**Kick-off: solar-powered high-altitude research aeroplane**

Our atmospheric research group needs an uncrewed, solar-electric aeroplane to carry instruments above the weather for a day at a time. Balloons drift off and hired jets cost too much per hour. The group's own workshop will build and maintain it, two aircraft a year.

**Flight**
- Wing span 19.5 m.
- Payload 1.5 kg, in one instrument box up to 220 × 90 × 45 mm, reached from above without parting the aircraft.
- Take-off mass goal: 53 kg with payload.
- Reach 12 km within 10 hours of a clear midsummer take-off.
- Hold level flight at 12 km for 2 hours without sun.
- Air temperature down to -70 °C.
- Carry 2 g in gusts and 2 g in a landing on mown grass or tarmac.
- Report airspeed and flow angles from undisturbed air, and look down with a camera.

**Ground handling**
- Launch is from a car-top cradle, which the flight crew builds to suit the aircraft.
- Rigged, it stands in a hangar bay 10 m deep.
- Apart, no piece may be longer than 6 m, the length of our trailer.
- Two people rig it with hand tools in an hour.
- From outside, the crew must be able to make both propellers dead while radio and flight controls stay live.

**Cost**
Materials and bought parts should stay near €90,000 an aircraft, without payload and labour. At two a year, there is no later series over which to spread tooling.

Processes and suppliers are open. Where the mass goal and the cost aim pull apart, show me what each kilogram would cost us in tooling, and don't hide the difference.

**Design reasoning**

**A weak climb governs everything**

With two aircraft a year and no tooling budget, I expect to miss 53 kg. I therefore size for my own estimate: 59.8 kg plus 1.5 kg of payload, or 601 N. The wing has about 21 m². At a lift coefficient of 0.8 the dynamic pressure is 601 / (21 × 0.8) = 36 Pa, which is 7.6 m/s at sea level and about 15 m/s at 12 km. With an assumed lift-to-drag ratio of 22, drag is 27 N. So little thrust is needed that each kilogram shows up in the climb.

**Five wing panels for a 6 m trailer**

Three equal panels would each be 6.5 m long before any overlap. I use five: a centre panel of 2.64 m, two middle ones and two outer ones. An outer panel with its bonded tip and spar stub is the longest, at 5.19 m. The rise is built in at the joints, so every spar is a straight tube.

The boom pulls out of the fuselage's keel tube, which leaves a tail piece of 5.15 m. The tailplane sits on top of the fin. On the boom it would ride only 0.2 m above the skid line and, at 2.86 m wide, dip one end to about 0.08 m when a wing tip touches. One degree of nose-up pitch would use that up.

**Spars that step down and telescope**

At 2 g, with lift spread by area and no relief from the wing's own weight, bending is 2.55 kN·m at the centre, 1.82 at the inner joint and 0.51 at the outer one. Carbon tubes of 120 × 1, 100 × 0.8 and 60 × 0.8 mm then see about 230, 300 and 235 MPa. One 120 mm tube throughout would not fit: the outer panel ends with a section only 115 mm deep.

At each panel joint the outboard spar plugs into the inboard one, 300 mm at the inner joints and 200 at the outer. Two rings carry the bending as a couple, 1.82 / 0.285 = 6.4 kN at the inner joint. One M6 bolt keeps the panel in. It passes the innermost ring, where bending in the plugged tube has run out. A 10 mm pin, 376 mm behind the spar, stops the panel from twisting.

The rings are birch plywood. Printed nylon would shrink 100.4 × 0.0001 × 90 = 0.9 mm across the bore at -70 °C, against 0.4 mm of play, and seize the joint.

**Ribs and covering without moulds**

Moulded carbon-sandwich ribs and shells would be lighter, but each shape needs a mould that serves a few aircraft. The cost aim decides this: the wing's ribs, nose shells and edges are laser-cut from flat sheet. Plain ribs are 6 mm structural foam, nearly all cut to trusses. Ribs at panel ends and at the fuselage, and one beside each nacelle, are 3 mm plywood, because pins, connectors or mounts bear on them, or film pulls them from one side. Nose shells are 2 mm foam laid warm over a form, and the covering is 0.06 mm polyester film.

The wing tips curve two ways and film only one. Each tip bay therefore has its own pieces, which run straight from rib to rib.

**Two slow propellers beside the fuselage**

One nose propeller of equal disc area would be 1.7 m across, and would turn in front of the air-data probe and the camera. Two of 1.2 m ahead of the wing leave the nose free. They turn opposite ways.

A small geared motor would be lighter, but its gear grease must work at -70 °C. Each propeller sits directly on an outer-rotor motor rated at 4 N·m, 6 N·m peak. At 55 rpm/V that takes 23 A and 35 A. With a blade pitch of 0.84 m, rated torque gives roughly 2π × 4 / 0.84 = 30 N each. Two 6900 bearings carry the shaft, and the rear one takes the thrust. The blades are hollow printed nylon, pinned on 12 mm carbon rods, which avoids a blade mould.

**Sun, cells and warmth**

The wing takes 760 cells of 3.4 W, or 2.58 kW in full sun. Both motors at rated torque and 2,200 rpm need 1.84 kW at the shafts, about 2.2 kW from the bus. Eight charge trackers sit at the panel joints, each on a plate cooled by air in the 8 mm gap.

Two packs of 1.5 kWh ride ahead of the wing, where they balance the tail. Their foam boxes have 20 mm walls: 0.035 × 0.20 m² / 0.02 m = 0.35 W/K, so holding the thermostat's 40 °C at -70 °C takes 39 W of the 40 W heater. The leads lose more, so a pack may settle a little cooler, but charging needs only 0 °C, or 25 W.

An arming plug in the nose's left side carries only the motor feed. Pulling it kills both propellers; servos and avionics have separate fused converters.

**One drive for four control surfaces**

Ailerons, rudder and an all-moving tailplane all use the same type of servo, arm and horn, which keeps parts and spares few. The servo gives 1.6 N·m rated and 3.2 peak. A 32 mm arm on a 50 mm horn turns that into 2.5 and 5 N·m.

Taking a hinge-moment coefficient of 0.01 a degree, an aileron at 20° needs 36 × 0.51 × 0.255 × 0.2 = 0.9 N·m. The rudder at 25° needs 36 × 0.68 × 0.475 × 0.25 = 2.9 N·m, above rated but below peak, so full rudder is for short use. The tailplane pivots at 26% of its chord, close to where its lift acts.

Each flap has three hinges. The middle one locates it, and the others float 1.5 mm each way.

**Landing on a loop and a blister**

Wheels would be carried all day for a few seconds' use. A bent steel loop behind the centre of gravity and the thick-floored camera blister ahead of it serve as skids. At 2 g they share 1,200 N, about 880 and 320 N. The propellers reach 0.31 m below the loop, so an encoder lets each controller stop its blades level.

**A pod round a keel**

A carbon keel tube, 160 × 0.8 mm, carries the wing on a yoke and two saddles. Four longerons and printed frames extend the pod forward. Its two half-round shells are 0.8 mm birch plywood; nylon would shrink 15 mm over their length. Instruments are strapped on the keel under the upper shell, where 260 mm of length and, over a width of 90 mm, 51 mm of height are free. They lie 0.48 m ahead of the centre of gravity, so removing 1.5 kg shifts it only 12 mm.

**Building and rigging**

Each main spar gets its bulkheads first. In the centre and middle panels the ribs are then threaded onto it in a jig; in an outer panel they are threaded onto the rear spar, and the main spar is pushed through them. The covering and solar modules follow. Tubes for the control surfaces come drilled, so pins set each fitting before its glue cures.

To rig, the tail's lead is plugged in, and the boom slides home and takes four screws. The centre wing is bolted down and its leads are plugged in through a film hatch on top. Then each panel is pushed home, its connector mating as it goes, and bolted. Polyester tape covers the joints, except where cooling air enters and leaves. For service, film hatches open at the aileron and rudder servos, and the cowls unscrew in halves.

**Check against the brief**

- Span: met, 19.5 m.
- Payload and its room: met, 1.5 kg and a 220 × 90 × 45 mm box in 260 × 90 × 51 mm, under a shell held by ten screws.
- Mass 53 kg: missed, about 61 kg with payload. Foam, plywood and nylon without moulds account for part of the extra 8 kg; how large a part isn't worked out. What moulds would cost per kilogram saved is not costed yet. I must get prices for moulded ribs and shells, set them against the weight each saves, and price the present parts list, so that the group can choose before ribs and shells are released.
- 12 km in 10 hours: to be tested. Excess thrust of 33 N gives 33 / 601 × 7.6 = 0.42 m/s, or 8 hours.
- 2 hours without sun: to be tested. 27 N × 15 m/s, over an assumed efficiency of 0.6, plus 0.1 kW for avionics and heat, is about 0.8 kW; 3 kWh would last nearly 4 hours.
- 2 g in flight: to be tested. The weak spot is the centre spar's bolt holes, on its top and bottom: 180 MPa nominal, and three times that or more at the edge. Before the spar is released I must work out that stress for its real layup, and double the wall there if it is too high.
- 2 g landing: to be tested. The loop can touch first, and must then carry all 1,200 N; that sum is still to be done. A blade that fails to stop level will strike the ground, so the load on blade, shaft and nacelle mounts has to be settled before their release.
- -70 °C: not yet met, as the avionics box stays too cold; the rest is to be tested. Between its two screws the printed front fairing shrinks 290 × 0.0001 × 90 = 2.6 mm, and each cowl half 229 × 0.0001 × 90 = 2.1 mm; round holes would allow about 0.5. One hole in each, and the well round its screw head, are therefore slots with 3 mm of travel each way. The screw there is only nipped up, so that the nylon can slide, and locking compound keeps it in. The avionics box loses about 0.65 W/K: its 15 W film and some 11 W of electronics hold it near -30 °C, not at the thermostat's 10 °C. It needs thicker walls, a stronger film or units rated for that cold.
- Air data and camera: the probe stands ahead of the nose and the camera looks down through its blister; calibration is to be tested.
- Hangar: met, 8.96 m long in a 10 m bay.
- Trailer: met, 5.19 m of 6 m.
- Rigging in an hour: to be tested.
- Car-top launch: not shown. I owe the crew the points where a cradle may bear, and their loads. It must clear propellers that start 1.4 m from the middle and reach below the loop.
- Motor cut: met, on a cradle that leaves the arming plug free and on the ground after landing. The plug is 1.4 m ahead of the propeller discs and about 0.18 m above the ground, so it is pulled from ahead of them. In the belly it would have only about 35 mm of room below it, and lifting the nose to reach it would put people between two live propellers.
- €90,000: not costed. Flat-cut parts, bought tubes, printed blades and a single type of servo drive serve it.

One more limit: at 36 V the motors cannot pass 1,980 rpm, so nearly empty packs cost top speed.

design.py (build123d, millimetres) builds the pieces and their assembly, and ends with product, the parts list, where each made piece names the folder of its shop programs. Its other words: bodies: what moves as one, the first standing still; joins: how the copies of a body hold; joints: a tree, each at 0 in the pose drawn; loops: pins that close a linkage; cables: drawn only; order: each copy with the way it comes from, and how far; show: about six seconds of the product at work; yearly: how many are made in a year; spec: the ratings, loads, sizes and flows of such a product; drives: what moves each axis; tools: tool points with their payload; balances: it walks, flies, swims or balances. Part 1 of 5:

FILE: design.py
"""Solar-electric high-altitude aeroplane of 19.5 m span. X points forward from the wing's leading edge, Y to the left, Z up."""

import math
from functools import cache

from build123d import *


AXIS_Z = 510
GLUE, SEAT, SLIP = 0.1, 0.15, 0.2  # a side: bond line, bond line in a printed or laser-cut seat, and play in a printed piece that slides on
BLEND, BLEND_MOST = 0.42, 45  # share of its shorter side that rounds each corner of a wing section, and the longest such stretch
FILM, NOSE_T, STRIP_T, STRIP_W = 0.06, 2, 1, 32  # covering, nose shell, trailing-edge strip
RIB_T, STRONG_T, RIB_RIM, RIB_STRUT, RIB_TAIL = 6, 3, 13, 9, 22
CARBON = 0.00155  # grams a cubic millimetre
COLD_SLIDE = 3  # how far each way a printed cover slides at one of its two screws, as nylon shrinks up to 2.6 between them at -70 C

# Wing sections, in percent of the chord: from the trailing edge over the top, round the nose and back. A place on one is the number of its side and a fraction.
WING_FOIL = [(100, 0.12), (70, 7.2), (58, 8.85), (47, 9.9), (37, 10.4), (28, 10.2), (20, 9.4), (13.5, 8.1), (8, 6.4), (3.5, 4.3), (0, 1.5), (0, -0.9), (2.5, -2.3), (7, -3.15), (15, -3.4), (30, -2.75), (62, -1.1), (100, 0)]
WING_NOSE, WING_UPPER, WING_LOWER, WING_CELLS = (7.5, 12.5), (0, 8.5), (11.5, 17), (0.04, 8.5)
TAIL_SIDE = [(100, 0.1), (40, 4.2), (29, 4.5), (19, 4.3), (11, 3.7), (5, 2.8)]
TAIL_FOIL = [*TAIL_SIDE, (0, 1.3), (0, -1.3), *((u, -v) for u, v in TAIL_SIDE[::-1])]
TAIL_NOSE, TAIL_FILM_END = (4.5, 8.5), 5.5

# Wing
CHORD, WING_Z, INCIDENCE = 1280, 646, 2
ROOT_RIB_Y, CENTRE_PITCH, CENTRE_BAYS = 100, 305, 4
MID_PITCH, MID_BAYS, MID_RISE, NACELLE_BAY = 348, 10, 2.3, 2  # the wing's bend in flight is built in as rise at the joints
OUTER_PITCH, OUTER_BAYS, OUTER_RISE, END_CHORD, END_NOSE = 335, 8, 3.2, 885, -30
CENTRE_HALF, MID_SPAN, OUTER_SPAN = ROOT_RIB_Y + CENTRE_BAYS * CENTRE_PITCH, MID_BAYS * MID_PITCH, OUTER_BAYS * OUTER_PITCH
NACELLE_Y = NACELLE_BAY * MID_PITCH
PANEL_GAP = 8
TAPE_W, TAPE_T = 25, 0.06  # over each panel joint
TAPE_UPPER, TAPE_LOWER = ((0, 10.2), -0.53), ((12.2, 16.85), -0.22)  # stretch of the section, and depth; air for the trackers enters between them at the nose and leaves under the rear
SPAR_X, CENTRE_SPAR_Z = -0.3 * CHORD, 36
CENTRE_SPAR, MID_SPAR, OUTER_SPAR, TIP_SPAR = (120, 1), (100, 0.8), (60, 0.8), (36, 0.5)  # diameter and wall, for 2 g
REAR_SPAR, REAR_SPAR_AT = (25, 0.5), (-0.7 * CHORD, 40)
MID_LAP, OUTER_LAP, RING_W, TIP_LAP, BOLT_WAY, BLOCK_RIM = 300, 200, 15, 120, 6.5, 7
MID_SPAR_Z = CENTRE_SPAR_Z + (MID_LAP / 2 + PANEL_GAP) * math.tan(math.radians(MID_RISE))
OUTER_SPAR_Z = MID_SPAR_Z + (OUTER_LAP / 2 + PANEL_GAP) * math.tan(math.radians(OUTER_RISE))
BULKHEAD_T, BULKHEAD_RIM, BULKHEAD_PITCH = 6, 18, 400
BUSH_D, BUSH_BORE, BUSH_L, BUSH_FLANGE, BUSH_T, NUT_THREAD, NUT_L = 9, 6.2, 3.5, 14, 3, 6, 12  # at the spar bolts
DRAG_AT, DRAG_D, DRAG_L, DRAG_FLANGE, DRAG_T = (-760, 60), 10, 20, 20, 2
DRAG_STOP = (14, 6.7)  # the drag pin's collar, which stops a panel where its bolt holes line up
PLUG_AT, PLUG, PLUG_FLANGE, PLUG_MOUTH, PLUG_FLOAT = (-200, 35), (40, 16, 18), (52, 32, 2), (36, 12, 12), 1.5  # panel connectors
TRACKER_AT, TRACKER, BOSS = (-108, 18), (90, 52, 20), (12, 7)
COOLER_X, COOLER_T, COOLER_EDGE, COOLER_HOLES = (-30, -90, -170), 1, 6, 108
ACCESS_D = 18  # holes in the covering for bolts, drivers, leads, vents and solar terminals
CENTRE_HATCH, CENTRE_HATCH_X = (78, 170), -174  # opening over the wing's bolts and root sockets

# Solar modules
CELL, CELL_PITCH, BACKING_T, CELL_T, MODULE_EDGE = 125, 127, 0.1, 0.15, 8
CELL_GRAMS, BACKING_GRAMS, TAB_GRAMS = 6.5, 140, 20  # a cell, a square metre of laminate, and ribbons with terminals
MODULE_ROWS, RIB_CLEAR, MODULE_GAP = 9, 15, 1  # on the inner wing no cell lies nearer than RIB_CLEAR to the middle of a rib
MID_COLUMNS, CENTRE_COLUMNS = (0.5, 1, 1), (1, 1)  # cell widths in each of a module's two bays; half cells are paired
OUTER_ROWS, OUTER_SPLIT = (3, 4, 4, 4, 4, 3, 3, 5), 6  # whole rows of cells in each bay of the tapered panel, and the bay at which its end module begins
OUTER_CELLS_X = -85  # a row is two cells with a half one between them; two more halves lie ahead, where the wing curves most
OUTER_MODULES = [range(OUTER_SPLIT), range(OUTER_SPLIT, OUTER_BAYS)]
TAB_X, TAB_Y, TAB_D, TAB_L = -250, 100, 10, 8  # terminals

# Wing tip: station, leading edge, trailing edge
TIP_ROWS = [(0, END_NOSE, END_NOSE - END_CHORD), (320, -32, -878), (640, -48, -862), (950, -105, -874), (1270, -232, -934), (1580, -438, -1018), (1850, -705, -1114), (2060, -965, -1200), (2200, -1168, -1262), (2290, -1290, -1320)]
TIP_RISE, TIP_GAP, TIP_RIB_ROWS = 1.4, 3, (0, 3, 5, 6)
KNEE_Y, RAKE, RAKED_SPAR, RAKED_END = 1270, 38, (25, 0.5), 1870  # the tip spar turns aft at the knee
ELBOW_WALL, ELBOW_SEATS = 3, ((15, 55), (20, 70))  # where each tube lies in the elbow, from the knee
TIP_HIGH, TIP_LOW, BOW_T, BOW_FRONT, BOW_REAR, BOW_SLOT = 0.102, 0.034, 3, 60, 36, 10
GUSSET_L, GUSSET_ROOT, GUSSET_END = 100, 50, 16  # the rear bow grips each rib's thin tail between two gussets
TIP_BAYS, TIP_VENT_ROW = "abcd", 8  # each bay has its own film, which spans straight from rib to rib; the last ends open, as the tip's vent
TIP_LANDS = [(12, 42), (12, 42), (14, 18), (14, 14), (8, 10)]  # how far the film lies flat on the front and the rear bow, at each rib and at the vent
LAND_BLEND, RIB_LIPS = 6, (4, 16)  # the film's bend onto a bow, and how far the upper and the lower lip of a tip rib end behind it

# Hinges and servo drives. In a hinge's own frame Z is its axis, X points forward and Y to the horn.
FLAP_TUBE, FLAP_TUBE_X, FIXED_TUBE_X = (36, 0.5), -30, 35
FLAP_FILM_X, FLAP_EDGE_T = -16, 0.6
FLAP_NOSE_R, FLAP_SHOULDER, FLAP_LAND = 6, (-12, 5), -26  # the bevelled nose: its radius about the hinge, x and radius of its shoulders, and its rear edge
FIXED_EDGE, FIXED_WEB_T, WEB_LIFT = FLAP_NOSE_R + 1, 3, (0.2, -0.4)  # the web that closes wing or fin ahead of a flap, and how much deeper the wing is than the aileron at its two ends
HINGE_NOTCH, LUG_SLOT, HORN_NOTCH, HORN_CLEAR = (-26, 14), 22, 14, 4  # ways for pins, lugs and horn in nose and web
LUG_T, LUG_RIM, EYE_R, END_PLAY, ARM_T = 5, 5, 6, 0.05, 3
HINGE_FLOATS = (1.5, 0, 1.5)  # the middle hinge of a flap locates it, and the others float so far each way
PIN_D, PIN_PLAY, PIN_HEAD, PIN_HEAD_T, PIN_GROOVE, PIN_GROOVE_W, PIN_TAIL = 4, 0.04, 7, 1.5, 3.2, 0.7, 2.3
PIN_GRIPS = {"Pin": 7.2, "Horn pin": 10.2, "Hinge pin": 11, "Float pin": 14}
LINER_D, LINER_L, LINER_FLANGE, LINER_T = 5.5, 4, 9.5, 0.75  # flanged plain bush 4 x 5.5 x 4
HORN, ARM, LINK, HORN_T = 50, 32, 110, 6
KEY_L, DOWEL_HOLE = 8, 3.1  # dowels of 3 are bonded in
EYE_T, SOCKET_FROM, SOCKET_TO, ROD_D = 3, 14, 30, 4
SERVO_CASE, SERVO_AXIS, SERVO_UP, SERVO_DOWN, SERVO_EARS, SERVO_EAR_T, SERVO_HOLES = (40.4, 20), 10.1, 10, 26.7, 54.5, 2.5, (49.5, 10)  # standard servo case
SERVO_Z, SERVO_PLATE_T, JACKET_T = -16.6, 6, 5  # underside of the ears
SERVO_NOTCH = (6, 4.6)  # lets the servo's lead through its plate
HORN_Z, SERVO_PLATE_Z, MOVING_LUG_Z, FIXED_LUG_Z = -HORN_T / 2, SERVO_Z - SERVO_PLATE_T / 2, -LUG_T / 2, END_PLAY + LINER_T + LUG_T / 2
SERVO_MID = LINK + SERVO_AXIS - SERVO_CASE[0] / 2
LINK_SLOT = (155, -9, 10)  # opening in the covering: how far ahead of the hinge, and from where to where along it
WING_HATCH, WING_HATCH_AT, FIN_HATCH, HATCH_LAP = (54, 80), (335, 70), (60, 175, -28, 30), 7  # openings at the servos

# Ailerons
AILERON_CHORD, AILERON_GAP, AILERON_RIBS, AILERON_DRIVE_Z, LEFT_AILERON_UP = 255, 8, 7, 765, 12

# Fin, rudder and tailplane
FIN_X, FIN_CHORD, RUDDER_CHORD, FIN_TOP = -5530, 920, 475, 2030
FIN_RIB_Z, FIN_CAP = (565, 870, 1215, 1575, 1912), 140
RUDDER_X, RUDDER_Z, RUDDER_SLANT = FIN_X - FIN_CHORD + RUDDER_CHORD, (490, 1925), 10
RUDDER_HINGE_Z, RUDDER_DRIVE_Z = (602, 1185, 1860), 1250
POST, POST_X = (40, 0.8), -5640
TAIL_X, TAIL_Z, TAIL_CHORD, TAIL_HALF, TAIL_PIVOT = -5654, 2000, 596, 1430, 156
TAIL_NOTCH, TAIL_BAYS, TAIL_HINGE_Y, TAIL_DRIVE_Y, TAIL_CENTRE_X = 70, 5, 46, 22, -112
BRACKET_T, BRACKET_W, BRACKET_R, BRACKET_LOW, BRACKET_FOOT, BRACKET_TOE, CROSS_TUBE_L = 1.5, 75, 2, 14, 55, 30, 96
BRACKET_Z, CROSS_TUBE_X, LEAD_HOLE = FIN_RIB_Z[-1] + STRONG_T / 2, TAIL_X - TAIL_PIVOT + FIXED_TUBE_X, (-5672, -17, 10)
TAIL_BOX_X, TAIL_BOX, COMPASS = -5860, (240, 58, 52), (90, 30, 14)
COMPASS_Z, COMPASS_HATCH = FIN_RIB_Z[0] + RIB_T / 2 + TAIL_BOX[0] / 2, (120, 215, -45, 45)  # opening at the compass's plug

# Fuselage
POD_R, POD_T, POD_X, NOSE_L, PRINT_T = 140, 0.8, (4, 1650), 430, 1.6
FRAME_X, FRAME_W, FRAME_T, FRAME_BORE = (16, 300, 770, 1240, 1650), 24, 2.5, 116
FRAME_R = POD_R - POD_T - 2 * GLUE
SEAM_ANGLE, SEAM_SCREW_X, PILOT_D = 12, 6, 2.3
LONGERON, LONGERON_AT, WEB_T, WEB_HOLE, WEB_PITCH = (16, 0.7), 86, 3, 100, 140
TRAY_T, TRAY_W, TRAY_Z, TRAY_LUG, TRAY_FRONT = 3, 154, -69, (18, 62), 1705
PACK_CELLS, PACK_PITCH, PACK_H, BOX_WALL, BOX_FLOOR, LID_T, PACK_X = (20, 6), 19, 68, 20, 20, 20, (535, 1005)
BOX = (PACK_CELLS[0] * PACK_PITCH + 2 * BOX_WALL, PACK_CELLS[1] * PACK_PITCH + 2 * BOX_WALL, PACK_H + BOX_FLOOR)
PACK_LEAD_X, GLAND_D, STRAP_X, STRAP_W = 165, 22, 110, 25
PACK_WARM = 40  # degrees C that the thermostat of a heating film allows
BAY, BAY_X, BAY_WALL, BAY_FLOOR, BAY_LID, BAY_STRAP_X = (440, TRAY_W, 72), 1482, 10, 12, 12, (1420, 1600)  # the foam box round the avionics
BAY_NOTCH, BAY_LEAD_AT, HEATER, HEATER_X = (18, 14), (1575, 56), (180, 40, 1), 1460  # notches in its rim and holes in its floor for leads, and its heating film
BOARD_X, BOARD, BOARD_HOLES, SPACER_L = 1377, (200, 124, 1.6), (94, 112), 20
PACK_PLUG, SOLAR_PLUG, MOTOR_PLUG, RAIL_PLUG, HEATER_PLUG = (-88, 30), (-46, 48), (14, 28), (93, 0), (13, -52)  # on top of the board, left side
ARMING_PLUG, CHARGE_PLUG = (-24, 0), (-12, -48)  # under the board
PACK_FUSE, SOLAR_FUSE, MOTOR_FUSE = (-74, 10), (SOLAR_PLUG[0], 21), (3, 10)  # clips for maxi blade fuses, left side
COMPUTER_AT, RADIO_AT, RECEIVER_AT, AIR_DATA_AT = (1518, 0), (1590, 0), (1656, 23), (1656, -31)
KEEL, KEEL_X = (160, 0.8), (-1700, FRAME_X[1] + FRAME_W / 2)
BOOM_ROWS, BOOM_WALL, BOOM_LAP = [(KEEL_X[0], KEEL[0] - 2 * KEEL[1] - 2 * GLUE), (-3900, 96), (-5962, 64)], 0.6, 400
BOOM_BOLT_X, BOOM_ROD, BOOM_LEAD_X = (-1360, -1640), (8, BOOM_ROWS[0][1] - 0.3, 11), -5790
BOOM_SOCKET_DROP, LEAD_SOCKET, LEAD_MOUTH = 40, (18, 2, 16), (11.5, 6)  # round sockets in boom and nacelles: flange, its thickness and length, then the mouth
YOKE_T, YOKE_EAR_Y, YOKE_EAR_R, YOKE_WEB, SLEEVE = 10, 55, 12, 4, (10, 6.4, 130)
BEAM, BEAM_X, BEAM_Z, SADDLE_T, SADDLE_THREAD, COLLAR_R, FOOT_R = (20, 1.5), (-165, -1014), 632, 10, 12, 87.5, 92
BEAM_HALF, BEAM_HOLE, BEAM_R, BEAM_SPACER = ROOT_RIB_Y + 8, 10.1, 1, (10, 5.3)
SHEAR_LAP, SHEAR_HOLES, SHEAR_SLOT, SHEAR_SLOT_Y = 40, 3, (16, 48), 48  # the shear panel's reach ahead of the spar, its lightening holes, and its slots for yoke and saddle
FAIRING_ROWS, FAIRING_TOP, FAIRING_SPLIT = [(POD_X[0] - 0.5, 140, 113), (-150, 133, 108), (-350, 117, 100), (-575, 104, 95), (-850, 97, 92), (-1040, 94, 90), (-1150, 85, 83)], 83, -575  # x, radius, half width at the rim
LOOP_X, LOOP_W, LOOP_Z, LOOP_TUBE = BEAM_X[1], 110, -198, (10, 1)
LOOP_SEAT, LOOP_BOSS, LOOP_WALL_T, SPINE_W, FOOT_W = 25, (32, 18), 12, 40, 18  # depth of a leg's socket, its boss at floor and mouth, the cross wall there, the spine between both, and the saddle's foot
CAMERA_X, BLISTER, ARMING_X, PUCK_X, WHIP_AT, WHIP_L = 1585, (110, 76, 46), 1760, 1870, (1990, -84), 140
ARMING = (22, 40)  # hole and length of the arming plug's socket
SWITCH_X, CHARGE_X, SWITCH_L = 190, 145, 28  # master switch and charge socket, in holes of the same size
SKID_T, SKID_SCREW_X, BRIDGE_T, BRIDGE_Z, BRIDGE_HALF = 8, (-24, 24), 3, -105, 45  # the blister's floor, its screws, and the bridge over it
PROBE_TUBE, PROBE_X, PROBE_TIP, VANE_X = (25, 1), (1990, 2320), 2505, 2370

# Nacelles. In a motor's own frame Z points forward from the face of the motor plate.
NACELLE_DROP, NACELLE_TUBE, NACELLE_END, MOTOR_X = 77, (50, 0.8), -915, 310
MOUNT_W, MOUNT_T, MOUNT_WEB, MOUNT_X = 24, 3, 16, ((-420, -298), (-915, -872))  # the web takes the side load of a blade that strikes the ground
FEED_X, FEED_Y, FEED_OUT_X, FEED_D, FEED_HOLE = -200, 75, 120, 14, 18  # the wing's lead comes down beside the nacelle tube and plugs into it
FEED_SADDLE, FEED_SADDLE_T, FEED_SPIGOT = (36, 24, 3), 7, 5  # a nacelle bush: its saddle, the wall over the tube, and how far it reaches into it
COWL_ROWS, SCOOP = [(-30, 27.5), (20, 38), (100, 54), (190, 70), (260, 76), (320, 70), (358, 58)], (130, 270, 72, 25)  # x and radius; the scoop's start, mouth, height and radius
COWL_JOINT_X, CONE_SCREW_X, CONE_BOSS_R = 50, 59, 38  # the two shells lift off ahead of this seam
PLATE_D, PLATE_T, SPIGOT_L, SPIGOT_BORE, MOTOR_PCD, MOTOR_VENT, COWL_SCREW_Z = 80, 4, 34, 38, 64, 11, -22
BASE_T, PILOT_L, STEM_D, STEM_TOP, STEM_BORE, STATOR_SEAT = 7, 2, 30, 48, 19, 14
BEARING, WAVE_H = (10, 22, 6, 13.8), 1.2  # 6900 with C4 play and grease for -70 C: bore, outside, width, outside of the inner ring
STATOR_D, STATOR_L, STATOR_TEETH, MAGNET_RING, MAGNETS = 92, 25, 24, (102, 97, 93, 29), 28
BELL_D, BELL_Z, BELL_T, BELL_SKIRT, BELL_BOSS, BELL_VENT = 106, 50, 3, 34, (32, 10), 22
HUB_Z, HUB_T, HUB_R, HUB_ARM, HUB_REACH, DOWEL_R, CROSS_PIN_R = BELL_Z + BELL_BOSS[1], 26, 18, 24, 48, 11, 34
SHAFT_END, SHAFT_TOP, CLIP_GROOVE, SHAFT_PIN_Z, SHAFT_PIN_L = -6, 100, 9.6, BELL_Z + 6.5, 30
SENSOR_MAGNET, SENSOR_GAP, SENSOR_T, SENSOR_LEDGE = (6, 3), 1.5, 4, 1  # the encoder behind the shaft
SPINNER_R, SPINNER_TIP, SHANK_D, BLADE_WALL = 55, 175, 22, 1.2
BLADE_SECTIONS = [(24, 24), (72, 23), (113, 21.5), (130, 20), (131, 19), (126, 17.5), (120, 16), (112, 14.5), (105, 13), (97, 11.5), (89, 10.5), (80, 9), (71, 8), (61, 6.5), (47, 5), (22, 2.5)]  # chord and thickness
BLADE_ROWS = [(60 + 36 * k, *size) for k, size in enumerate(BLADE_SECTIONS)]
PROP_PITCH, BLADE_ROD, PROP_ANGLES = 840, (12, 14, 230), (-25, -4)
BLADE_PIN_R = (63, 75, 87)  # pins through blade and rod set the pitch and carry the pull; glue goes no further out
ESC, ESC_X, CRADLE, CRADLE_T = (80, 36, 14), 215, (30, 24, 11), 5  # the speed controller, and its cradle with the wall over the tube

# Frames of the left side; the right side mirrors them.
LYING, UPRIGHT, FORWARD = Rot(-90, 0, 0), Rot(90, 0, 0), Location(Plane(origin=(0, 0, 0), x_dir=(0, 0, 1), z_dir=(1, 0, 0)))
ACROSS = Location(Plane.YZ)
FUSELAGE = Pos(0, 0, AXIS_Z)
CENTRE = Pos(0, 0, WING_Z) * Rot(0, -INCIDENCE, 0)
MID = CENTRE * Pos(0, CENTRE_HALF - MID_LAP / 2, CENTRE_SPAR_Z) * Rot(MID_RISE, 0, 0) * Pos(0, MID_LAP / 2 + PANEL_GAP, -MID_SPAR_Z)
OUTER = MID * Pos(0, MID_SPAN - OUTER_LAP / 2, MID_SPAR_Z) * Rot(OUTER_RISE, 0, 0) * Pos(0, OUTER_LAP / 2 + PANEL_GAP, -OUTER_SPAR_Z)
TIP_ON_OUTER = Pos(0, OUTER_SPAN + TIP_GAP, 0) * Rot(TIP_RISE, 0, 0)
TIP = OUTER * TIP_ON_OUTER
NACELLE_ON_MID = Rot(0, INCIDENCE, 0) * Pos(0, 0, -NACELLE_DROP)
NACELLE = MID * Pos(0, NACELLE_Y, 0) * NACELLE_ON_MID
SPAR_AT = (CENTRE * Pos(SPAR_X, 0, CENTRE_SPAR_Z)).position
YOKE_X = SPAR_AT.X - SLEEVE[2] / 2 - YOKE_T / 2
FIN = Pos(FIN_X, 0, 0) * UPRIGHT
TAIL = Pos(TAIL_X, 0, TAIL_Z)
RUDDER = Location(Plane(origin=(RUDDER_X, 0, 0), x_dir=(1, 0, 0), z_dir=(0, 0, -1)))
TAIL_HINGE = Pos(TAIL_X - TAIL_PIVOT, 0, TAIL_Z) * LYING

TOP_SLOPE, BOTTOM_SLOPE = (math.atan2(b[1] - a[1], a[0] - b[0]) for a, b in (WING_FOIL[:2], WING_FOIL[:-3:-1]))
EDGE_WAY = Vector(CHORD - END_CHORD + END_NOSE, OUTER_SPAN, 0).normalized()  # the outer panel's trailing edge
SWEEP = math.degrees(math.asin(EDGE_WAY.X))
WEDGE_WAY = Vector(1, 0, math.tan((TOP_SLOPE + BOTTOM_SLOPE) / 2))
WEDGE_WAY = (WEDGE_WAY - EDGE_WAY * WEDGE_WAY.dot(EDGE_WAY)).normalized()
HINGE_START = Vector(-CHORD, 0, FLAP_EDGE_T) + WEDGE_WAY * AILERON_CHORD
AILERON_ON_OUTER = Location(Plane(origin=HINGE_START + EDGE_WAY * ((OUTER_PITCH - HINGE_START.Y) / EDGE_WAY.Y), x_dir=WEDGE_WAY, z_dir=EDGE_WAY))
AILERON = OUTER * AILERON_ON_OUTER
AILERON_Z = (AILERON_GAP + RIB_T / 2, (OUTER_BAYS - 2) * OUTER_PITCH / EDGE_WAY.Y - AILERON_GAP - RIB_T / 2)
AILERON_HINGE_Z = (45, AILERON_Z[1] / 2 + 50, AILERON_Z[1] - 45)
AILERON_WEDGE = (AILERON_CHORD, math.tan((TOP_SLOPE - BOTTOM_SLOPE) / 2) / EDGE_WAY.Y)  # chord, and the slope of each side
RUDDER_WEDGE = (RUDDER_CHORD, (TAIL_SIDE[1][1] - TAIL_SIDE[0][1]) / (TAIL_SIDE[0][0] - TAIL_SIDE[1][0]))

BASE = (Align.CENTER, Align.CENTER, Align.MIN)
HUNG = (Align.CENTER, Align.CENTER, Align.MAX)


# ---------------------------------------------------------------- sketches and plain solids


def foil(shape, chord, nose=0, least=None):
    """A wing section: its corners, and how far the arc at each reaches along the sides. A tapered panel keeps the arcs of its least chord."""
    corners = [Vector(nose - chord * u / 100, chord * v / 100) for u, v in shape]
    sides = [(b - a).length * (least or chord) / chord for a, b in zip(corners, corners[1:])]
    return corners, [0, *(min(BLEND * p, BLEND * q, BLEND_MOST) for p, q in zip(sides, sides[1:])), 0]


WING_SECTION, FIN_SECTION, TAIL_SECTION = foil(WING_FOIL, CHORD), foil(TAIL_FOIL, FIN_CHORD), foil(TAIL_FOIL, TAIL_CHORD)


def outer_section(y):
    return foil(WING_FOIL, CHORD + (END_CHORD - CHORD) * y / OUTER_SPAN, END_NOSE * y / OUTER_SPAN, END_CHORD)


def contour(section, start, stop, depth):
    """The ends of the straights of a section between two places, moved inward by depth."""
    corners, reach = section
    points = []
    for k in range(int(start), math.ceil(stop)):
        a, b = corners[k : k + 2]
        along = (b - a).normalized()
        inward = Vector(along.Y, -along.X) * depth
        points.append((a + (b - a) * (start - k) if k <= start else a + along * reach[k]) + inward)
        points.append((a + (b - a) * (stop - k) if k + 1 >= stop else b - along * reach[k + 1]) + inward)
    return points


def heights(section, x):
    """The lower and the upper surface at x."""
    found = [a.Y + (b.Y - a.Y) * (x - a.X) / (b.X - a.X) for a, b in zip(section[0], section[0][1:]) if min(a.X, b.X) <= x < max(a.X, b.X)]
    return min(found), max(found)


def trace(points):
    for k in range(0, len(points), 2):
        Line(points[k], points[k + 1])
        if k + 2 < len(points):
            TangentArc(points[k + 1], points[k + 2], tangent=points[k + 1] - points[k])


def band(section, places, top, under):
    """A strip along a section, between two depths below its surface."""
    outer, inner = contour(section, *places, top), contour(section, *places, under)
    with BuildSketch() as strip:
        with BuildLine():
            trace(outer)
            trace(inner)
            Line(outer[0], inner[0])
            Line(outer[-1], inner[-1])
        make_face()
    return strip.sketch


def outline(points):
    """A polygon, whichever way round its corners run."""
    points = [tuple(p)[:2] for p in points]
    turn = sum(a[0] * b[1] - b[0] * a[1] for a, b in zip(points, points[1:] + points[:1]))
    with BuildSketch() as shape:
        Polygon(*(points if turn > 0 else points[::-1]), align=None)
    return shape.sketch


def window(points, radius=4):
    """An opening in a truss whose struts have these middle lines."""
    with BuildSketch() as opening:
        add(outline(points))
        offset(amount=-RIB_STRUT / 2, kind=Kind.INTERSECTION)
        fillet(opening.vertices(), radius)
    return opening.sketch


def truss(section, front, rear, count, rim=RIB_RIM):
    """The openings of one stretch of a rib: a single four-sided one, or triangles between that many diagonals."""
    steps = [front + (rear - front) * k / max(count, 1) for k in range(max(count, 1) + 1)]
    nodes = [((x, heights(section, x)[0] + rim - RIB_STRUT / 2), (x, heights(section, x)[1] - rim + RIB_STRUT / 2)) for x in steps]
    if not count:
        return [window([*nodes[0], *nodes[1][::-1]])]
    zigzag = [nodes[0][1], *(pair[k % 2] for k, pair in enumerate(nodes)), nodes[-1][1 - count % 2]]
    return [window(zigzag[k : k + 3]) for k in range(count + 1)]


def eyes(first, second):
    """The outline round two circles, each (x, y, radius)."""
    (a, p), (b, q) = ((Vector(c[:2]), c[2]) for c in (first, second))
    way, lean = (b - a).normalized(), math.degrees(math.acos((p - q) / (b - a).length))
    left, right = way.rotate(Axis.Z, lean), way.rotate(Axis.Z, -lean)
    with BuildSketch() as shape:
        with BuildLine():
            ThreePointArc(a + left * p, a - way * p, a + right * p)
            Line(a + right * p, b + right * q)
            ThreePointArc(b + right * q, b + way * q, b + left * q)
            Line(b + left * q, a + left * p)
        make_face()
    return shape.sketch


def plate(sketch, thickness, holes=()):
    """A flat piece about its middle plane, with round holes (x, y, diameter)."""
    with BuildPart() as flat:
        extrude(Plane.XY.offset(-thickness / 2) * sketch, amount=thickness, dir=(0, 0, 1))
        for x, y, d in holes:
            with Locations((x, y, 0)):
                Cylinder(d / 2, 2 * thickness, mode=Mode.SUBTRACT)
    return flat.part


def oblong(length, width, radius=0):
    with BuildSketch() as shape:
        RectangleRounded(length, width, radius) if radius else Rectangle(length, width)
    return shape.sketch


def slotted(d, slide):
    """A round hole, or a slot in which a screw can slide so far each way along X."""
    with BuildSketch() as hole:
        SlotCenterToCenter(2 * slide, d) if slide else Circle(d / 2)
    return hole.sketch


def turned(profile, axis=Axis.Z):
    """A round piece from its half section: (radius, z), or (x, radius) about X."""
    with BuildPart() as piece:
        revolve(Plane.XZ * outline(profile), axis)
    return piece.part


def tube(size, start, end, holes=()):
    """A tube along Z. Each hole is (place, diameter, length), along the place's Z."""
    with BuildPart() as piece:
        with BuildSketch(Plane.XY.offset(start)):
            Circle(size[0] / 2)
            Circle(size[0] / 2 - size[1], mode=Mode.SUBTRACT)
        extrude(amount=end - start)
        for place, d, length in holes:
            with Locations(place):
                Cylinder(d / 2, length, mode=Mode.SUBTRACT)
    return piece.part


def key_hole(size, z, x=0, way=-1):
    """The hole for the pin that keys a lug, a horn or a servo plate to its tube, from behind (-1) or from the front (1)."""
    return Pos(x + way * size[0] / 2, 0, z) * Rot(0, 90, 0), DOWEL_HOLE, 2 * KEY_L


def keyed(part, size, x, way=-1):
    place, d, length = key_hole(size, 0, x, way)
    with BuildPart() as piece:
        add(part)
        with Locations(place):
            Cylinder(d / 2, length, mode=Mode.SUBTRACT)
    return piece.part


def mirrored(part, plane=Plane.XZ):
    with BuildPart() as other:
        add(mirror(part, plane, mode=Mode.PRIVATE))
    return other.part


def bore(size):
    return size[0] - 2 * size[1]


def seat(size):
    """The hole that a tube is bonded in."""
    return size[0] + 2 * SEAT


# ---------------------------------------------------------------- skins

NOSE_DEPTH, FILM_DEPTH = (0, NOSE_T), (-GLUE - FILM, -GLUE)


def ends(section, length):
    return (section, -length / 2), (section, length / 2)


OUTER_ENDS = ((outer_section(0), 0), (outer_section(OUTER_SPAN), OUTER_SPAN))
FIN_FILM_Z = (FIN_RIB_Z[0] - RIB_T / 2, BRACKET_Z)
FIN_NOSE_Z = (FIN_RIB_Z[0] - 10, FIN_TOP)
FIN_FILM_START = (RUDDER_CHORD + FIXED_EDGE) / FIN_CHORD * 100 / (TAIL_SIDE[0][0] - TAIL_SIDE[1][0])
TAIL_CENTRE_END = (TAIL_CHORD - TAIL_PIVOT + TAIL_CENTRE_X) / TAIL_CHORD * 100 / (TAIL_SIDE[0][0] - TAIL_SIDE[1][0])

AILERON_ENDS = [(z + way * RIB_T / 2, math.tan(math.radians(SWEEP))) for z, way in zip(AILERON_Z, (-1, 1))]  # z at the hinge, and slope
RUDDER_ENDS = [(-RUDDER_Z[1], -math.tan(math.radians(RUDDER_SLANT))), (-RUDDER_Z[0], 0)]


def half_depth(wedge, x):
    return FLAP_EDGE_T + (wedge[0] + x) * wedge[1]


def bevel(wedge):
    """How far each flank of a flap's nose faces away from straight ahead, in radians."""
    shoulder = Vector(FLAP_SHOULDER[0], half_depth(wedge, FLAP_SHOULDER[0]))
    return math.atan2(shoulder.Y, shoulder.X) - math.acos(FLAP_NOSE_R / shoulder.length)


def flap_nose_ends(wedge, first, last):
    """The section of a flap's nose at both its ends. It is round about the hinge, so the gap to the web stays the same at every angle."""
    angle, side = bevel(wedge), [(x, half_depth(wedge, x)) for x in (FLAP_LAND, FLAP_SHOULDER[0])]
    reach = FLAP_SHOULDER[1] * math.tan((math.pi / 2 - angle + math.atan(wedge[1])) / 2)
    section = [Vector(p) for p in (*side, (FLAP_NOSE_R / math.cos(angle), 0), *((x, -y) for x, y in side[::-1]))], [0, reach, FLAP_NOSE_R * math.tan(angle), reach, 0]
    return (section, first[0] + max(FLAP_LAND * first[1], 0)), (section, last[0] + min(FLAP_LAND * last[1], 0))


HATCH_DEPTH = [depth - GLUE - FILM for depth in FILM_DEPTH]

# Each skin: its two end sections with their Y, the stretch of the section that it covers, and its two depths.
SKINS = {
    "centre_nose": (ends(WING_SECTION, 2 * CENTRE_HALF), WING_NOSE, NOSE_DEPTH),
    "centre_upper_film": (ends(WING_SECTION, 2 * CENTRE_HALF), WING_UPPER, FILM_DEPTH),
    "centre_lower_film": (ends(WING_SECTION, CENTRE_HALF - ROOT_RIB_Y), WING_LOWER, FILM_DEPTH),
    "mid_nose": (ends(WING_SECTION, MID_SPAN / 2 - GLUE), WING_NOSE, NOSE_DEPTH),
    "nacelle_upper_film": (ends(WING_SECTION, 2 * NACELLE_Y - GLUE), WING_UPPER, FILM_DEPTH),
    "nacelle_lower_film": (ends(WING_SECTION, 2 * NACELLE_Y - GLUE), WING_LOWER, FILM_DEPTH),
    "mid_upper_film": (ends(WING_SECTION, MID_SPAN - 2 * NACELLE_Y - GLUE), WING_UPPER, FILM_DEPTH),
    "mid_lower_film": (ends(WING_SECTION, MID_SPAN - 2 * NACELLE_Y - GLUE), WING_LOWER, FILM_DEPTH),
    "outer_nose": (OUTER_ENDS, WING_NOSE, NOSE_DEPTH),
    "outer_upper_film": (OUTER_ENDS, WING_UPPER, FILM_DEPTH),
    "outer_lower_film": (OUTER_ENDS, WING_LOWER, FILM_DEPTH),
    "fin_nose": (ends(FIN_SECTION, FIN_NOSE_Z[1] - FIN_NOSE_Z[0]), TAIL_NOSE, NOSE_DEPTH),
    "fin_film": (ends(FIN_SECTION, FIN_FILM_Z[1] - FIN_FILM_Z[0]), (FIN_FILM_START, TAIL_FILM_END), FILM_DEPTH),
    "fin_hatch": (ends(FIN_SECTION, FIN_HATCH[3] - FIN_HATCH[2] + 2 * HATCH_LAP), (0.9, 2.5), HATCH_DEPTH),
    "compass_hatch": (ends(FIN_SECTION, COMPASS_HATCH[3] - COMPASS_HATCH[2] + 2 * HATCH_LAP), (1.35, 2.5), HATCH_DEPTH),
    "centre_hatch": (ends(WING_SECTION, CENTRE_HATCH[1] + 2 * HATCH_LAP), (6.43, 7.63), HATCH_DEPTH),
    "aileron_nose": (flap_nose_ends(AILERON_WEDGE, *AILERON_ENDS), (0, 4), NOSE_DEPTH),
    "rudder_nose": (flap_nose_ends(RUDDER_WEDGE, *RUDDER_ENDS), (0, 4), NOSE_DEPTH),
    "tail_nose": (ends(TAIL_SECTION, TAIL_HALF - TAIL_NOTCH), TAIL_NOSE, NOSE_DEPTH),
    "tail_film": (ends(TAIL_SECTION, TAIL_HALF - TAIL_NOTCH), (0, TAIL_FILM_END), FILM_DEPTH),
}


def skin(name, holes=(), openings=()):
    """A nose shell or a piece of covering, with round holes (x, y) and other openings, both in plan."""
    ((root, y0), (tip, y1)), places, depths = SKINS[name]
    with BuildPart() as sheet:
        if root is tip:
            extrude(Plane.XZ.offset(-y0) * band(root, places, *depths), amount=y1 - y0, dir=(0, 1, 0))
        else:
            loft([Plane.XZ.offset(-y0) * band(root, places, *depths), Plane.XZ.offset(-y1) * band(tip, places, *depths)], ruled=True)
        for x, y in holes:
            with Locations((x, y, 0)):
                Cylinder(ACCESS_D / 2, CHORD, mode=Mode.SUBTRACT)
        for opening in openings:
            extrude(Plane.XY.offset(-CHORD / 2) * opening, amount=CHORD, dir=(0, 0, 1), mode=Mode.SUBTRACT)
    return sheet.part


def spread(count, pitch):
    return [(k - (count - 1) / 2) * pitch for k in range(count)]


def terminals(middles):
    return [(TAB_X, y + side * TAB_Y) for y in middles for side in (-1, 1)]


def hinge_point(x, y, z):
    """A point of the aileron's hinge frame, on the outer panel."""
    return (AILERON_ON_OUTER * Pos(x, y, z)).position


def hinge_line(x, y, panel_y):
    """Where a line along the aileron's hinge crosses a station of the outer panel."""
    start = hinge_point(x, y, 0)
    return start + EDGE_WAY * ((panel_y - start.Y) / EDGE_WAY.Y)


def aileron_opening(side):
    y0, y1 = OUTER_PITCH + RIB_T / 2, OUTER_SPAN - OUTER_PITCH - RIB_T / 2
    half = side * AILERON_WEDGE[0] * AILERON_WEDGE[1]
    return outline([hinge_line(FIXED_EDGE, half, y0), hinge_line(FIXED_EDGE, half, y1), (-2 * CHORD, y1), (-2 * CHORD, y0)])


CENTRE_MODULE_Y = [side * (ROOT_RIB_Y + CENTRE_HALF) / 2 + y for side in (-1, 1) for y in spread(CENTRE_BAYS // 2, 2 * CENTRE_PITCH)]
MID_MODULE_Y = [MID_SPAN / 2 + y for y in spread(MID_BAYS // 2, 2 * MID_PITCH)]
OUTER_MODULE_Y = [(bays.start + bays.stop) / 2 * OUTER_PITCH for bays in OUTER_MODULES]
YOKE_PORTS = [CENTRE.inverse() * Pos(0, y, SPAR_AT.Z) * FORWARD for y in (YOKE_EAR_Y, -YOKE_EAR_Y)]  # in line with the yoke bolts
PORT_DEPTH = 30


def make_centre_nose():
    with BuildPart() as nose:
        add(skin("centre_nose"))
        with Locations(*YOKE_PORTS):
            Cylinder(ACCESS_D / 2, 2 * PORT_DEPTH, mode=Mode.SUBTRACT)
    return nose.part


def make_centre_upper_film():
    rear_screw = (CENTRE.inverse() * Pos(BEAM_X[1], 0, SPAR_AT.Z)).position.X
    return skin("centre_upper_film", [*terminals(CENTRE_MODULE_Y), (rear_screw, 0)], [Pos(CENTRE_HATCH_X, 0) * oblong(*CENTRE_HATCH, 10)])


def make_centre_hatch():
    return skin("centre_hatch")


def make_centre_lower_film():
    return skin("centre_lower_film", [(SPAR_X, y) for y in spread(2, CENTRE_HALF - ROOT_RIB_Y - 2 * MID_LAP + RING_W)])  # the spar bolt, and a vent


def make_mid_nose():
    return skin("mid_nose")


def make_nacelle_upper_film():
    return skin("nacelle_upper_film", terminals(spread(NACELLE_BAY, 2 * MID_PITCH)))


def make_nacelle_lower_film():
    return skin("nacelle_lower_film", [(FEED_X, y) for y in (FEED_Y, -FEED_Y)], [Pos((x0 + x1) / 2, 0) * oblong(x1 - x0 + 16, NACELLE_TUBE[0] + 2 * MOUNT_T + 6, 5) for x0, x1 in MOUNT_X])


def make_mid_upper_film():
    return skin("mid_upper_film", terminals(spread(MID_BAYS // 2 - NACELLE_BAY, 2 * MID_PITCH)))


def make_mid_lower_film():
    return skin("mid_lower_film", [(SPAR_X, y) for y in spread(2, MID_SPAN - 2 * NACELLE_Y - 2 * OUTER_LAP + RING_W)])  # the spar bolt, and a vent


@cache
def make_left_outer_nose():
    return skin("outer_nose")


@cache
def make_left_outer_upper_film():
    return skin("outer_upper_film", terminals(OUTER_MODULE_Y), [aileron_opening(-1)])


def wing_hatch_place():
    """Beside the aileron's servo: so far ahead of the trailing edge, and so far outboard of the pushrod."""
    return outer_edge_place(hinge_point(LINK, 0, AILERON_DRIVE_Z).Y + WING_HATCH_AT[1]) * Pos(WING_HATCH_AT[0], 0, -STRIP_T / 2 - 2 * GLUE - 1.5 * FILM)


def make_wing_hatch():
    return plate(oblong(*(size + 2 * HATCH_LAP for size in WING_HATCH), 8), FILM)


@cache
def make_left_outer_lower_film():
    slot = outline([hinge_point(x, HORN, AILERON_DRIVE_Z + z) for x, z in ((-10, LINK_SLOT[1]), (LINK_SLOT[0], LINK_SLOT[1]), (LINK_SLOT[0], LINK_SLOT[2]), (-10, LINK_SLOT[2]))])
    return skin("outer_lower_film", openings=[aileron_opening(1), slot, Pos(wing_hatch_place().position.X, wing_hatch_place().position.Y) * oblong(*WING_HATCH, 5)])


def make_right_outer_nose():
    return mirrored(make_left_outer_nose())


def make_right_outer_upper_film():
    return mirrored(make_left_outer_upper_film())


def make_right_outer_lower_film():
    return mirrored(make_left_outer_lower_film())


def make_fin_nose():
    return skin("fin_nose")


def make_left_fin_film():
    return skin("fin_film")


def fin_opening(middle, rear, front, low, high, at=RUDDER_DRIVE_Z):
    """A rectangle from the rudder's hinge and a height on the fin, on a piece of covering whose middle has a height of its own."""
    x, y = RUDDER_X - FIN_X, at - middle
    return outline([(x + rear, y + low), (x + front, y + low), (x + front, y + high), (x + rear, y + high)])


FIN_SLOT, FIN_HATCH_Z = (0, LINK_SLOT[0], -LINK_SLOT[2], -LINK_SLOT[1]), RUDDER_DRIVE_Z + sum(FIN_HATCH[2:]) / 2


def make_right_fin_film():
    return skin("fin_film", openings=[fin_opening(sum(FIN_FILM_Z) / 2, *size) for size in (FIN_SLOT, FIN_HATCH, (*COMPASS_HATCH, COMPASS_Z))])


def make_fin_hatch():
    return skin("fin_hatch", openings=[fin_opening(FIN_HATCH_Z, *FIN_SLOT)])


def make_compass_hatch():
    return skin("compass_hatch")


def make_tail_nose():
    return skin("tail_nose")


def make_tail_film():
    return skin("tail_film")


def make_tail_centre_film():
    return plate(oblong(TAIL_CENTRE_END * (TAIL_SECTION[0][1] - TAIL_SECTION[0][0]).length, 2 * TAIL_NOTCH - 2 * GLUE), FILM)


# ---------------------------------------------------------------- solar modules: bought flat, drawn as bonded


MODULE_DEPTH = (FILM_DEPTH[0] - GLUE - BACKING_T - CELL_T, FILM_DEPTH[0] - GLUE)


def cell_rows(section, x, count):
    """Front edge and length in plan of each row of cells, from x aft over the curve."""
    rows = []
    for _ in range(count):
        lean = math.cos(math.atan2(heights(section, x)[1] - heights(section, max(x - CELL, section[0][0].X))[1], CELL))
        rows.append((x, CELL * lean))
        x -= CELL_PITCH * lean
    return rows


def with_terminals(laminate, middle):
    with BuildPart() as module:
        add(laminate)
        for x, y in terminals([middle]):
            point, normal = min(laminate.find_intersection_points(Axis((x, y, 0), (0, 0, 1))), key=lambda hit: hit[0].Z)
            with Locations(Plane(origin=point, z_dir=normal if normal.Z < 0 else -normal).offset(-BACKING_T / 2)):
                Cylinder(TAB_D / 2, TAB_L, align=BASE)
    return module.part


def cell_columns(shares):
    """Middle and width of each column of cells, on both sides of the rib that runs under a module's middle."""
    columns, y, gap = [], RIB_CLEAR, CELL_PITCH - CELL
    for share in shares:
        columns += [(side * (y + share * CELL / 2), share * CELL) for side in (1, -1)]
        y += share * CELL + gap
    return columns


@cache
def wing_module(pitch, shares):
    """A module two bays wide: both its edges lie on ribs, and no cell does."""
    rows = cell_rows(WING_SECTION, -0.08 * CHORD, MODULE_ROWS)
    width, front, rear = 2 * pitch - MODULE_GAP, rows[0][0] + MODULE_EDGE, rows[-1][0] - rows[-1][1] - MODULE_EDGE
    layer = lambda top: Plane.XZ.offset(width / 2) * band(WING_SECTION, WING_CELLS, top, MODULE_DEPTH[1])
    with BuildPart() as cells:
        extrude(layer(MODULE_DEPTH[0]), amount=width, dir=(0, 1, 0))
        with BuildSketch(Plane.XY.offset(-CHORD / 2)):
            for y, wide in cell_columns(shares):
                for x, length in rows:
                    with Locations((x - length / 2, y)):
                        Rectangle(length, wide)
        extrude(amount=CHORD, mode=Mode.INTERSECT)
    with BuildPart() as laminate:
        extrude(layer(MODULE_DEPTH[0] + CELL_T), amount=width, dir=(0, 1, 0))
        with Locations(((front + rear) / 2, 0, 0)):
            Box(front - rear, 2 * width, CHORD, mode=Mode.INTERSECT)
        add(cells.part)
    return with_terminals(laminate.part, 0)


def make_solar_module():
    return wing_module(MID_PITCH, MID_COLUMNS)


def make_centre_module():
    return wing_module(CENTRE_PITCH, CENTRE_COLUMNS)


def outer_cells_end(bay):
    """The rear edge of the cells in one bay of the tapered panel."""
    section = outer_section(OUTER_SPAN / 2)
    half_row = cell_rows(section, OUTER_CELLS_X, 1)[0][1] / 2
    x, length = cell_rows(section, OUTER_CELLS_X - half_row - CELL_PITCH + CELL, OUTER_ROWS[bay])[-1]
    return x - length


@cache
def outer_module(k):
    """A module on the tapered panel. Its rear edge steps at the ribs, and leaves the wing clear ahead of the aileron."""
    bays, gap = OUTER_MODULES[k], CELL_PITCH - CELL
    with BuildSketch(Plane.XY.offset(-CHORD / 2)) as plan:
        for bay in bays:
            with Locations((OUTER_CELLS_X + MODULE_EDGE, (bay + 0.5) * OUTER_PITCH)):
                Rectangle(OUTER_CELLS_X - outer_cells_end(bay) + 2 * MODULE_EDGE, OUTER_PITCH + RIB_T, align=(Align.MAX, Align.CENTER))
            with Locations(*((OUTER_CELLS_X, (bay + 0.5) * OUTER_PITCH + y) for y in spread(2, CELL / 2 + gap))):
                Rectangle(OUTER_CELLS_X - outer_cells_end(bay), gap, align=(Align.MAX, Align.CENTER), mode=Mode.SUBTRACT)
        with Locations((0, OUTER_MODULE_Y[k])):
            Rectangle(2 * CHORD, len(bays) * OUTER_PITCH - MODULE_GAP, mode=Mode.INTERSECT)
    with BuildPart() as laminate:
        loft([Plane.XZ.offset(-y) * band(section, (0, 9.5), *MODULE_DEPTH) for section, y in OUTER_ENDS], ruled=True)
        extrude(plan.sketch, amount=CHORD, dir=(0, 0, 1), mode=Mode.INTERSECT)
    return with_terminals(laminate.part, OUTER_MODULE_Y[k])


def make_left_outer_module():
    return outer_module(0)


def make_left_end_module():
    return outer_module(1)


def make_right_outer_module():
    return mirrored(make_left_outer_module())


def make_right_end_module():
    return mirrored(make_left_end_module())


# ---------------------------------------------------------------- tapes over the panel joints: bought on the roll, drawn as laid

PANEL_JOINTS = {"inner": (CENTRE * Pos(0, CENTRE_HALF, 0), MID, MID_RISE), "outer": (MID * Pos(0, MID_SPAN, 0), OUTER, OUTER_RISE)}  # the end of one panel, the root of the next, and its rise


def panel_gap(joint):
    """The frame in the middle of a panel joint."""
    end, root, rise = PANEL_JOINTS[joint]
    return end * Pos((end.inverse() * root).position / 2) * Rot(rise / 2, 0, 0)


def gap_tape(joint, places, depth):
    """Seals the gap between two panels, and is peeled off to part them."""
    end, root = (panel_gap(joint).inverse() * frame for frame in PANEL_JOINTS[joint][:2])
    with BuildPart() as tape:
        section = Plane.XZ * band(WING_SECTION, places, depth - TAPE_T, depth)
        loft([frame * Pos(0, lap, 0) * section for frame, lap in ((end, -TAPE_W), (end, 0), (root, 0), (root, TAPE_W))], ruled=True)
        Box(4 * CHORD, TAPE_W, CHORD, mode=Mode.INTERSECT)
    return tape.part

def make_left_inner_upper_tape():
    return gap_tape("inner", *TAPE_UPPER)


def make_left_inner_lower_tape():
    return gap_tape("inner", *TAPE_LOWER)


def make_left_outer_upper_tape():
    return gap_tape("outer", *TAPE_UPPER)


def make_left_outer_lower_tape():
    return gap_tape("outer", *TAPE_LOWER)


def make_right_inner_upper_tape():
    return mirrored(make_left_inner_upper_tape())


def make_right_inner_lower_tape():
    return mirrored(make_left_inner_lower_tape())


def make_right_outer_upper_tape():
    return mirrored(make_left_outer_upper_tape())


def make_right_outer_lower_tape():
    return mirrored(make_left_outer_lower_tape())


# ---------------------------------------------------------------- ribs


def rib(section, thickness, nose, openings, holes, pads=(), cuts=(), rear=None):
    """A truss rib, stepped for the nose shell. It ends on the trailing-edge strip, or square at rear. Holes and pads are (x, y, diameter)."""
    corners, sides = section[0], len(section[0]) - 1
    lap = (STRIP_W + GLUE) / (corners[-1] - corners[-2]).length
    with BuildSketch() as shape:
        with BuildLine():
            edge = contour(section, 0, sides, 0)
            trace(edge)
            Line(edge[-1], edge[0])
        make_face()
        add(band(section, (nose[0] - 0.01, nose[1] + 0.01), -1, NOSE_T + GLUE), mode=Mode.SUBTRACT)
        if not rear:
            add(band(section, (sides - lap, sides), -1, STRIP_T + GLUE), mode=Mode.SUBTRACT)
        with Locations((rear or corners[0].X + RIB_TAIL, 0)):
            Rectangle(CHORD, CHORD, align=(Align.MAX, Align.CENTER), mode=Mode.SUBTRACT)
        with BuildSketch(mode=Mode.SUBTRACT):
            add(openings)
            for x, y, d in pads:
                with Locations((x, y)):
                    Circle(d / 2, mode=Mode.SUBTRACT)
        for cut in cuts:
            add(cut, mode=Mode.SUBTRACT)
    return plate(shape.sketch, thickness, holes)


def wing_rib(section, spar, spar_z, thickness=RIB_T, rear_spar=REAR_SPAR_AT, drag=None, beams=False, short=None):
    """drag: the hole for the drag pin (drop, diameter) in a rib at a panel joint, which carries a tracker and a connector too. beams: a root rib, whose solid nose carries the front beam and a socket. short: two points of a slanted rear end."""
    nose, collar, edge = section[0][10].X, spar[0] / 2 + RIB_RIM - 3, section[0][0].X
    behind = rear_spar[0] - REAR_SPAR[0] / 2 - 8
    openings = truss(section, SPAR_X - collar, 2 * rear_spar[0] - behind, max(round((SPAR_X - collar - behind) / 125), 1))
    if not beams:  # the nose of a foam rib has a diagonal, which the lift pulls on
        openings += truss(section, SPAR_X + collar, PLUG_AT[0] - PLUG[0] if drag else nose - 80, int(thickness == RIB_T))
    holes, pads, cuts = [(SPAR_X, spar_z, seat(spar))], [], []
    if short:
        cuts.append(outline([*short, *((edge, z) for _, z in short[::-1])]))
    else:
        openings += truss(section, behind, (behind + edge) / 2 + 10, 0, rim=10)
    if rear_spar is REAR_SPAR_AT:
        holes.append((*rear_spar, seat(REAR_SPAR)))
    else:
        cuts.append(Pos(*rear_spar) * skew_seat(REAR_SPAR, SWEEP, thickness))
    if drag or beams:
        cuts.append(Pos(*PLUG_AT) * oblong(PLUG[0] + 2 * SEAT, PLUG[1] + 2 * SEAT, 3))
    if drag:
        pads.append((*DRAG_AT, 76))
        cuts.append(Pos(*TRACKER_AT) * oblong(TRACKER[0] + 1, TRACKER[1] + 1, 3))
        holes += [(DRAG_AT[0], DRAG_AT[1] - drag[0], drag[1]), *((TRACKER_AT[0] + x, TRACKER_AT[1], 3.3) for x in spread(2, COOLER_HOLES))]
    for x in BEAM_X * beams:
        at = (CENTRE.inverse() * Pos(x, 0, BEAM_Z)).position
        pads.append((at.X, at.Z, 56))
        cuts.append(Pos(at.X, at.Z) * Rot(0, 0, -INCIDENCE) * oblong(seat(BEAM), seat(BEAM)))
    return rib(section, thickness, WING_NOSE, openings, holes, pads, cuts, short and min(short)[0])


def skew_seat(size, angle, thickness):
    """The hole for a tube that crosses a rib at an angle."""
    angle = math.radians(angle)
    with BuildSketch() as hole:
        SlotOverall(seat(size) / math.cos(angle) + thickness * math.tan(angle), seat(size)) if angle else Circle(seat(size) / 2)
    return hole.sketch


def drag_socket(rise):
    return (PANEL_GAP + STRONG_T / 2) * math.tan(math.radians(rise)), DRAG_D + 0.5


DRAG_SEAT = (0, DRAG_D + 2 * SEAT)
OUTER_RIB_Y = [STRONG_T / 2, *(k * OUTER_PITCH for k in range(1, OUTER_BAYS)), OUTER_SPAN - STRONG_T / 2]


def make_root_rib():
    return wing_rib(WING_SECTION, CENTRE_SPAR, CENTRE_SPAR_Z, STRONG_T, beams=True)


def make_centre_rib():
    return wing_rib(WING_SECTION, CENTRE_SPAR, CENTRE_SPAR_Z)


def make_centre_end_rib():
    return wing_rib(WING_SECTION, CENTRE_SPAR, CENTRE_SPAR_Z, STRONG_T, drag=drag_socket(MID_RISE))


def make_mid_root_rib():
    return wing_rib(WING_SECTION, MID_SPAR, MID_SPAR_Z, STRONG_T, drag=DRAG_SEAT)


def make_mid_rib():
    return wing_rib(WING_SECTION, MID_SPAR, MID_SPAR_Z)


def make_nacelle_rib():
    return wing_rib(WING_SECTION, MID_SPAR, MID_SPAR_Z, STRONG_T)


def make_mid_end_rib():
    return wing_rib(WING_SECTION, MID_SPAR, MID_SPAR_Z, STRONG_T, drag=drag_socket(OUTER_RISE))


def outer_rib(k):
    """Rib k of the tapered panel has the section of its outboard face. Those ahead of the aileron end on its web."""
    y, thickness = OUTER_RIB_Y[k], RIB_T if 0 < k < OUTER_BAYS else STRONG_T
    spar, web = hinge_line(FIXED_TUBE_X, 0, y), [hinge_line(FIXED_EDGE + FIXED_WEB_T + GLUE / 2, side * HORN, y + thickness / 2) for side in (1, -1)]
    short = [(point.X, point.Z) for point in web] if 1 < k < OUTER_BAYS - 1 else None
    return wing_rib(outer_section(y + thickness / 2), OUTER_SPAR, OUTER_SPAR_Z, thickness, (spar.X, spar.Z), None if k else DRAG_SEAT, short=short)


def make_outer_root_rib():
    return outer_rib(0)


def make_outer_rib_a():
    return outer_rib(1)


def make_outer_rib_b():
    return outer_rib(2)


def make_outer_rib_c():
    return outer_rib(3)


def make_outer_rib_d():
    return outer_rib(4)


def make_outer_rib_e():
    return outer_rib(5)


def make_outer_rib_f():
    return outer_rib(6)


def make_outer_rib_g():
    return outer_rib(7)


def make_outer_end_rib():
    return outer_rib(8)


def fin_rib(thickness, holes=()):
    post, spar = POST_X - FIN_X, RUDDER_X + FIXED_TUBE_X - FIN_X
    opening = truss(FIN_SECTION, post - (45 if holes else 30), spar + 22, 0, rim=15)
    return rib(FIN_SECTION, thickness, TAIL_NOSE, opening, [(post, 0, seat(POST)), (spar, 0, seat(REAR_SPAR)), *holes], rear=RUDDER_X + FIXED_EDGE + FIXED_WEB_T + GLUE - FIN_X)


def make_fin_rib():
    return fin_rib(RIB_T)


def make_fin_top_rib():
    return fin_rib(STRONG_T, [(LEAD_HOLE[0] - FIN_X, -LEAD_HOLE[1], LEAD_HOLE[2])])


def make_fin_cap():
    return rib(FIN_SECTION, RIB_T, TAIL_NOSE, truss(FIN_SECTION, -40, -80, 0), [(POST_X - FIN_X, 0, seat(POST))], rear=-FIN_CAP)


def make_tail_rib():
    spar = FLAP_TUBE_X - TAIL_PIVOT
    return rib(TAIL_SECTION, RIB_T, TAIL_NOSE, truss(TAIL_SECTION, -55, spar + 26, 0, rim=9) + truss(TAIL_SECTION, spar - 26, spar - 215, 2, rim=7), [(spar, 0, seat(FLAP_TUBE))])


# ---------------------------------------------------------------- trailing edges


def edge_place(section, y=0, side=-1, depth=STRIP_T / 2):
    """The frame of a flat piece on the last side of a section (lower -1, upper 1): X runs forward from the trailing edge."""
    a, b = section[0][:2] if side > 0 else section[0][:-3:-1]
    return Pos(a.X, y, a.Y) * Rot(0, -math.degrees(math.atan2(b.Y - a.Y, b.X - a.X)), 0) * Pos(0, 0, -side * depth)


def strip(y0, y1, sweep=0):
    return plate(outline([(y0 * sweep, y0), (y0 * sweep + STRIP_W, y0), (y1 * sweep + STRIP_W, y1), (y1 * sweep, y1)]), STRIP_T)


def outer_edge_place(y):
    """As edge_place, on the tapered panel, with the swept edge in its XY plane."""
    flat = edge_place(outer_section(y), y, depth=0)
    ahead = Plane(flat).x_dir
    return Location(Plane(origin=flat.position, x_dir=ahead, z_dir=ahead.cross(EDGE_WAY))) * Pos(0, 0, STRIP_T / 2)


def make_centre_edge():
    return strip(-CENTRE_HALF, CENTRE_HALF)


def make_mid_edge():
    return strip(GLUE - MID_SPAN / 4, MID_SPAN / 4 - GLUE)


def make_outer_edge():
    return strip(0, OUTER_PITCH + RIB_T / 2, EDGE_WAY.X / EDGE_WAY.Y)


def make_tail_edge():
    return strip(-TAIL_HALF, TAIL_HALF)
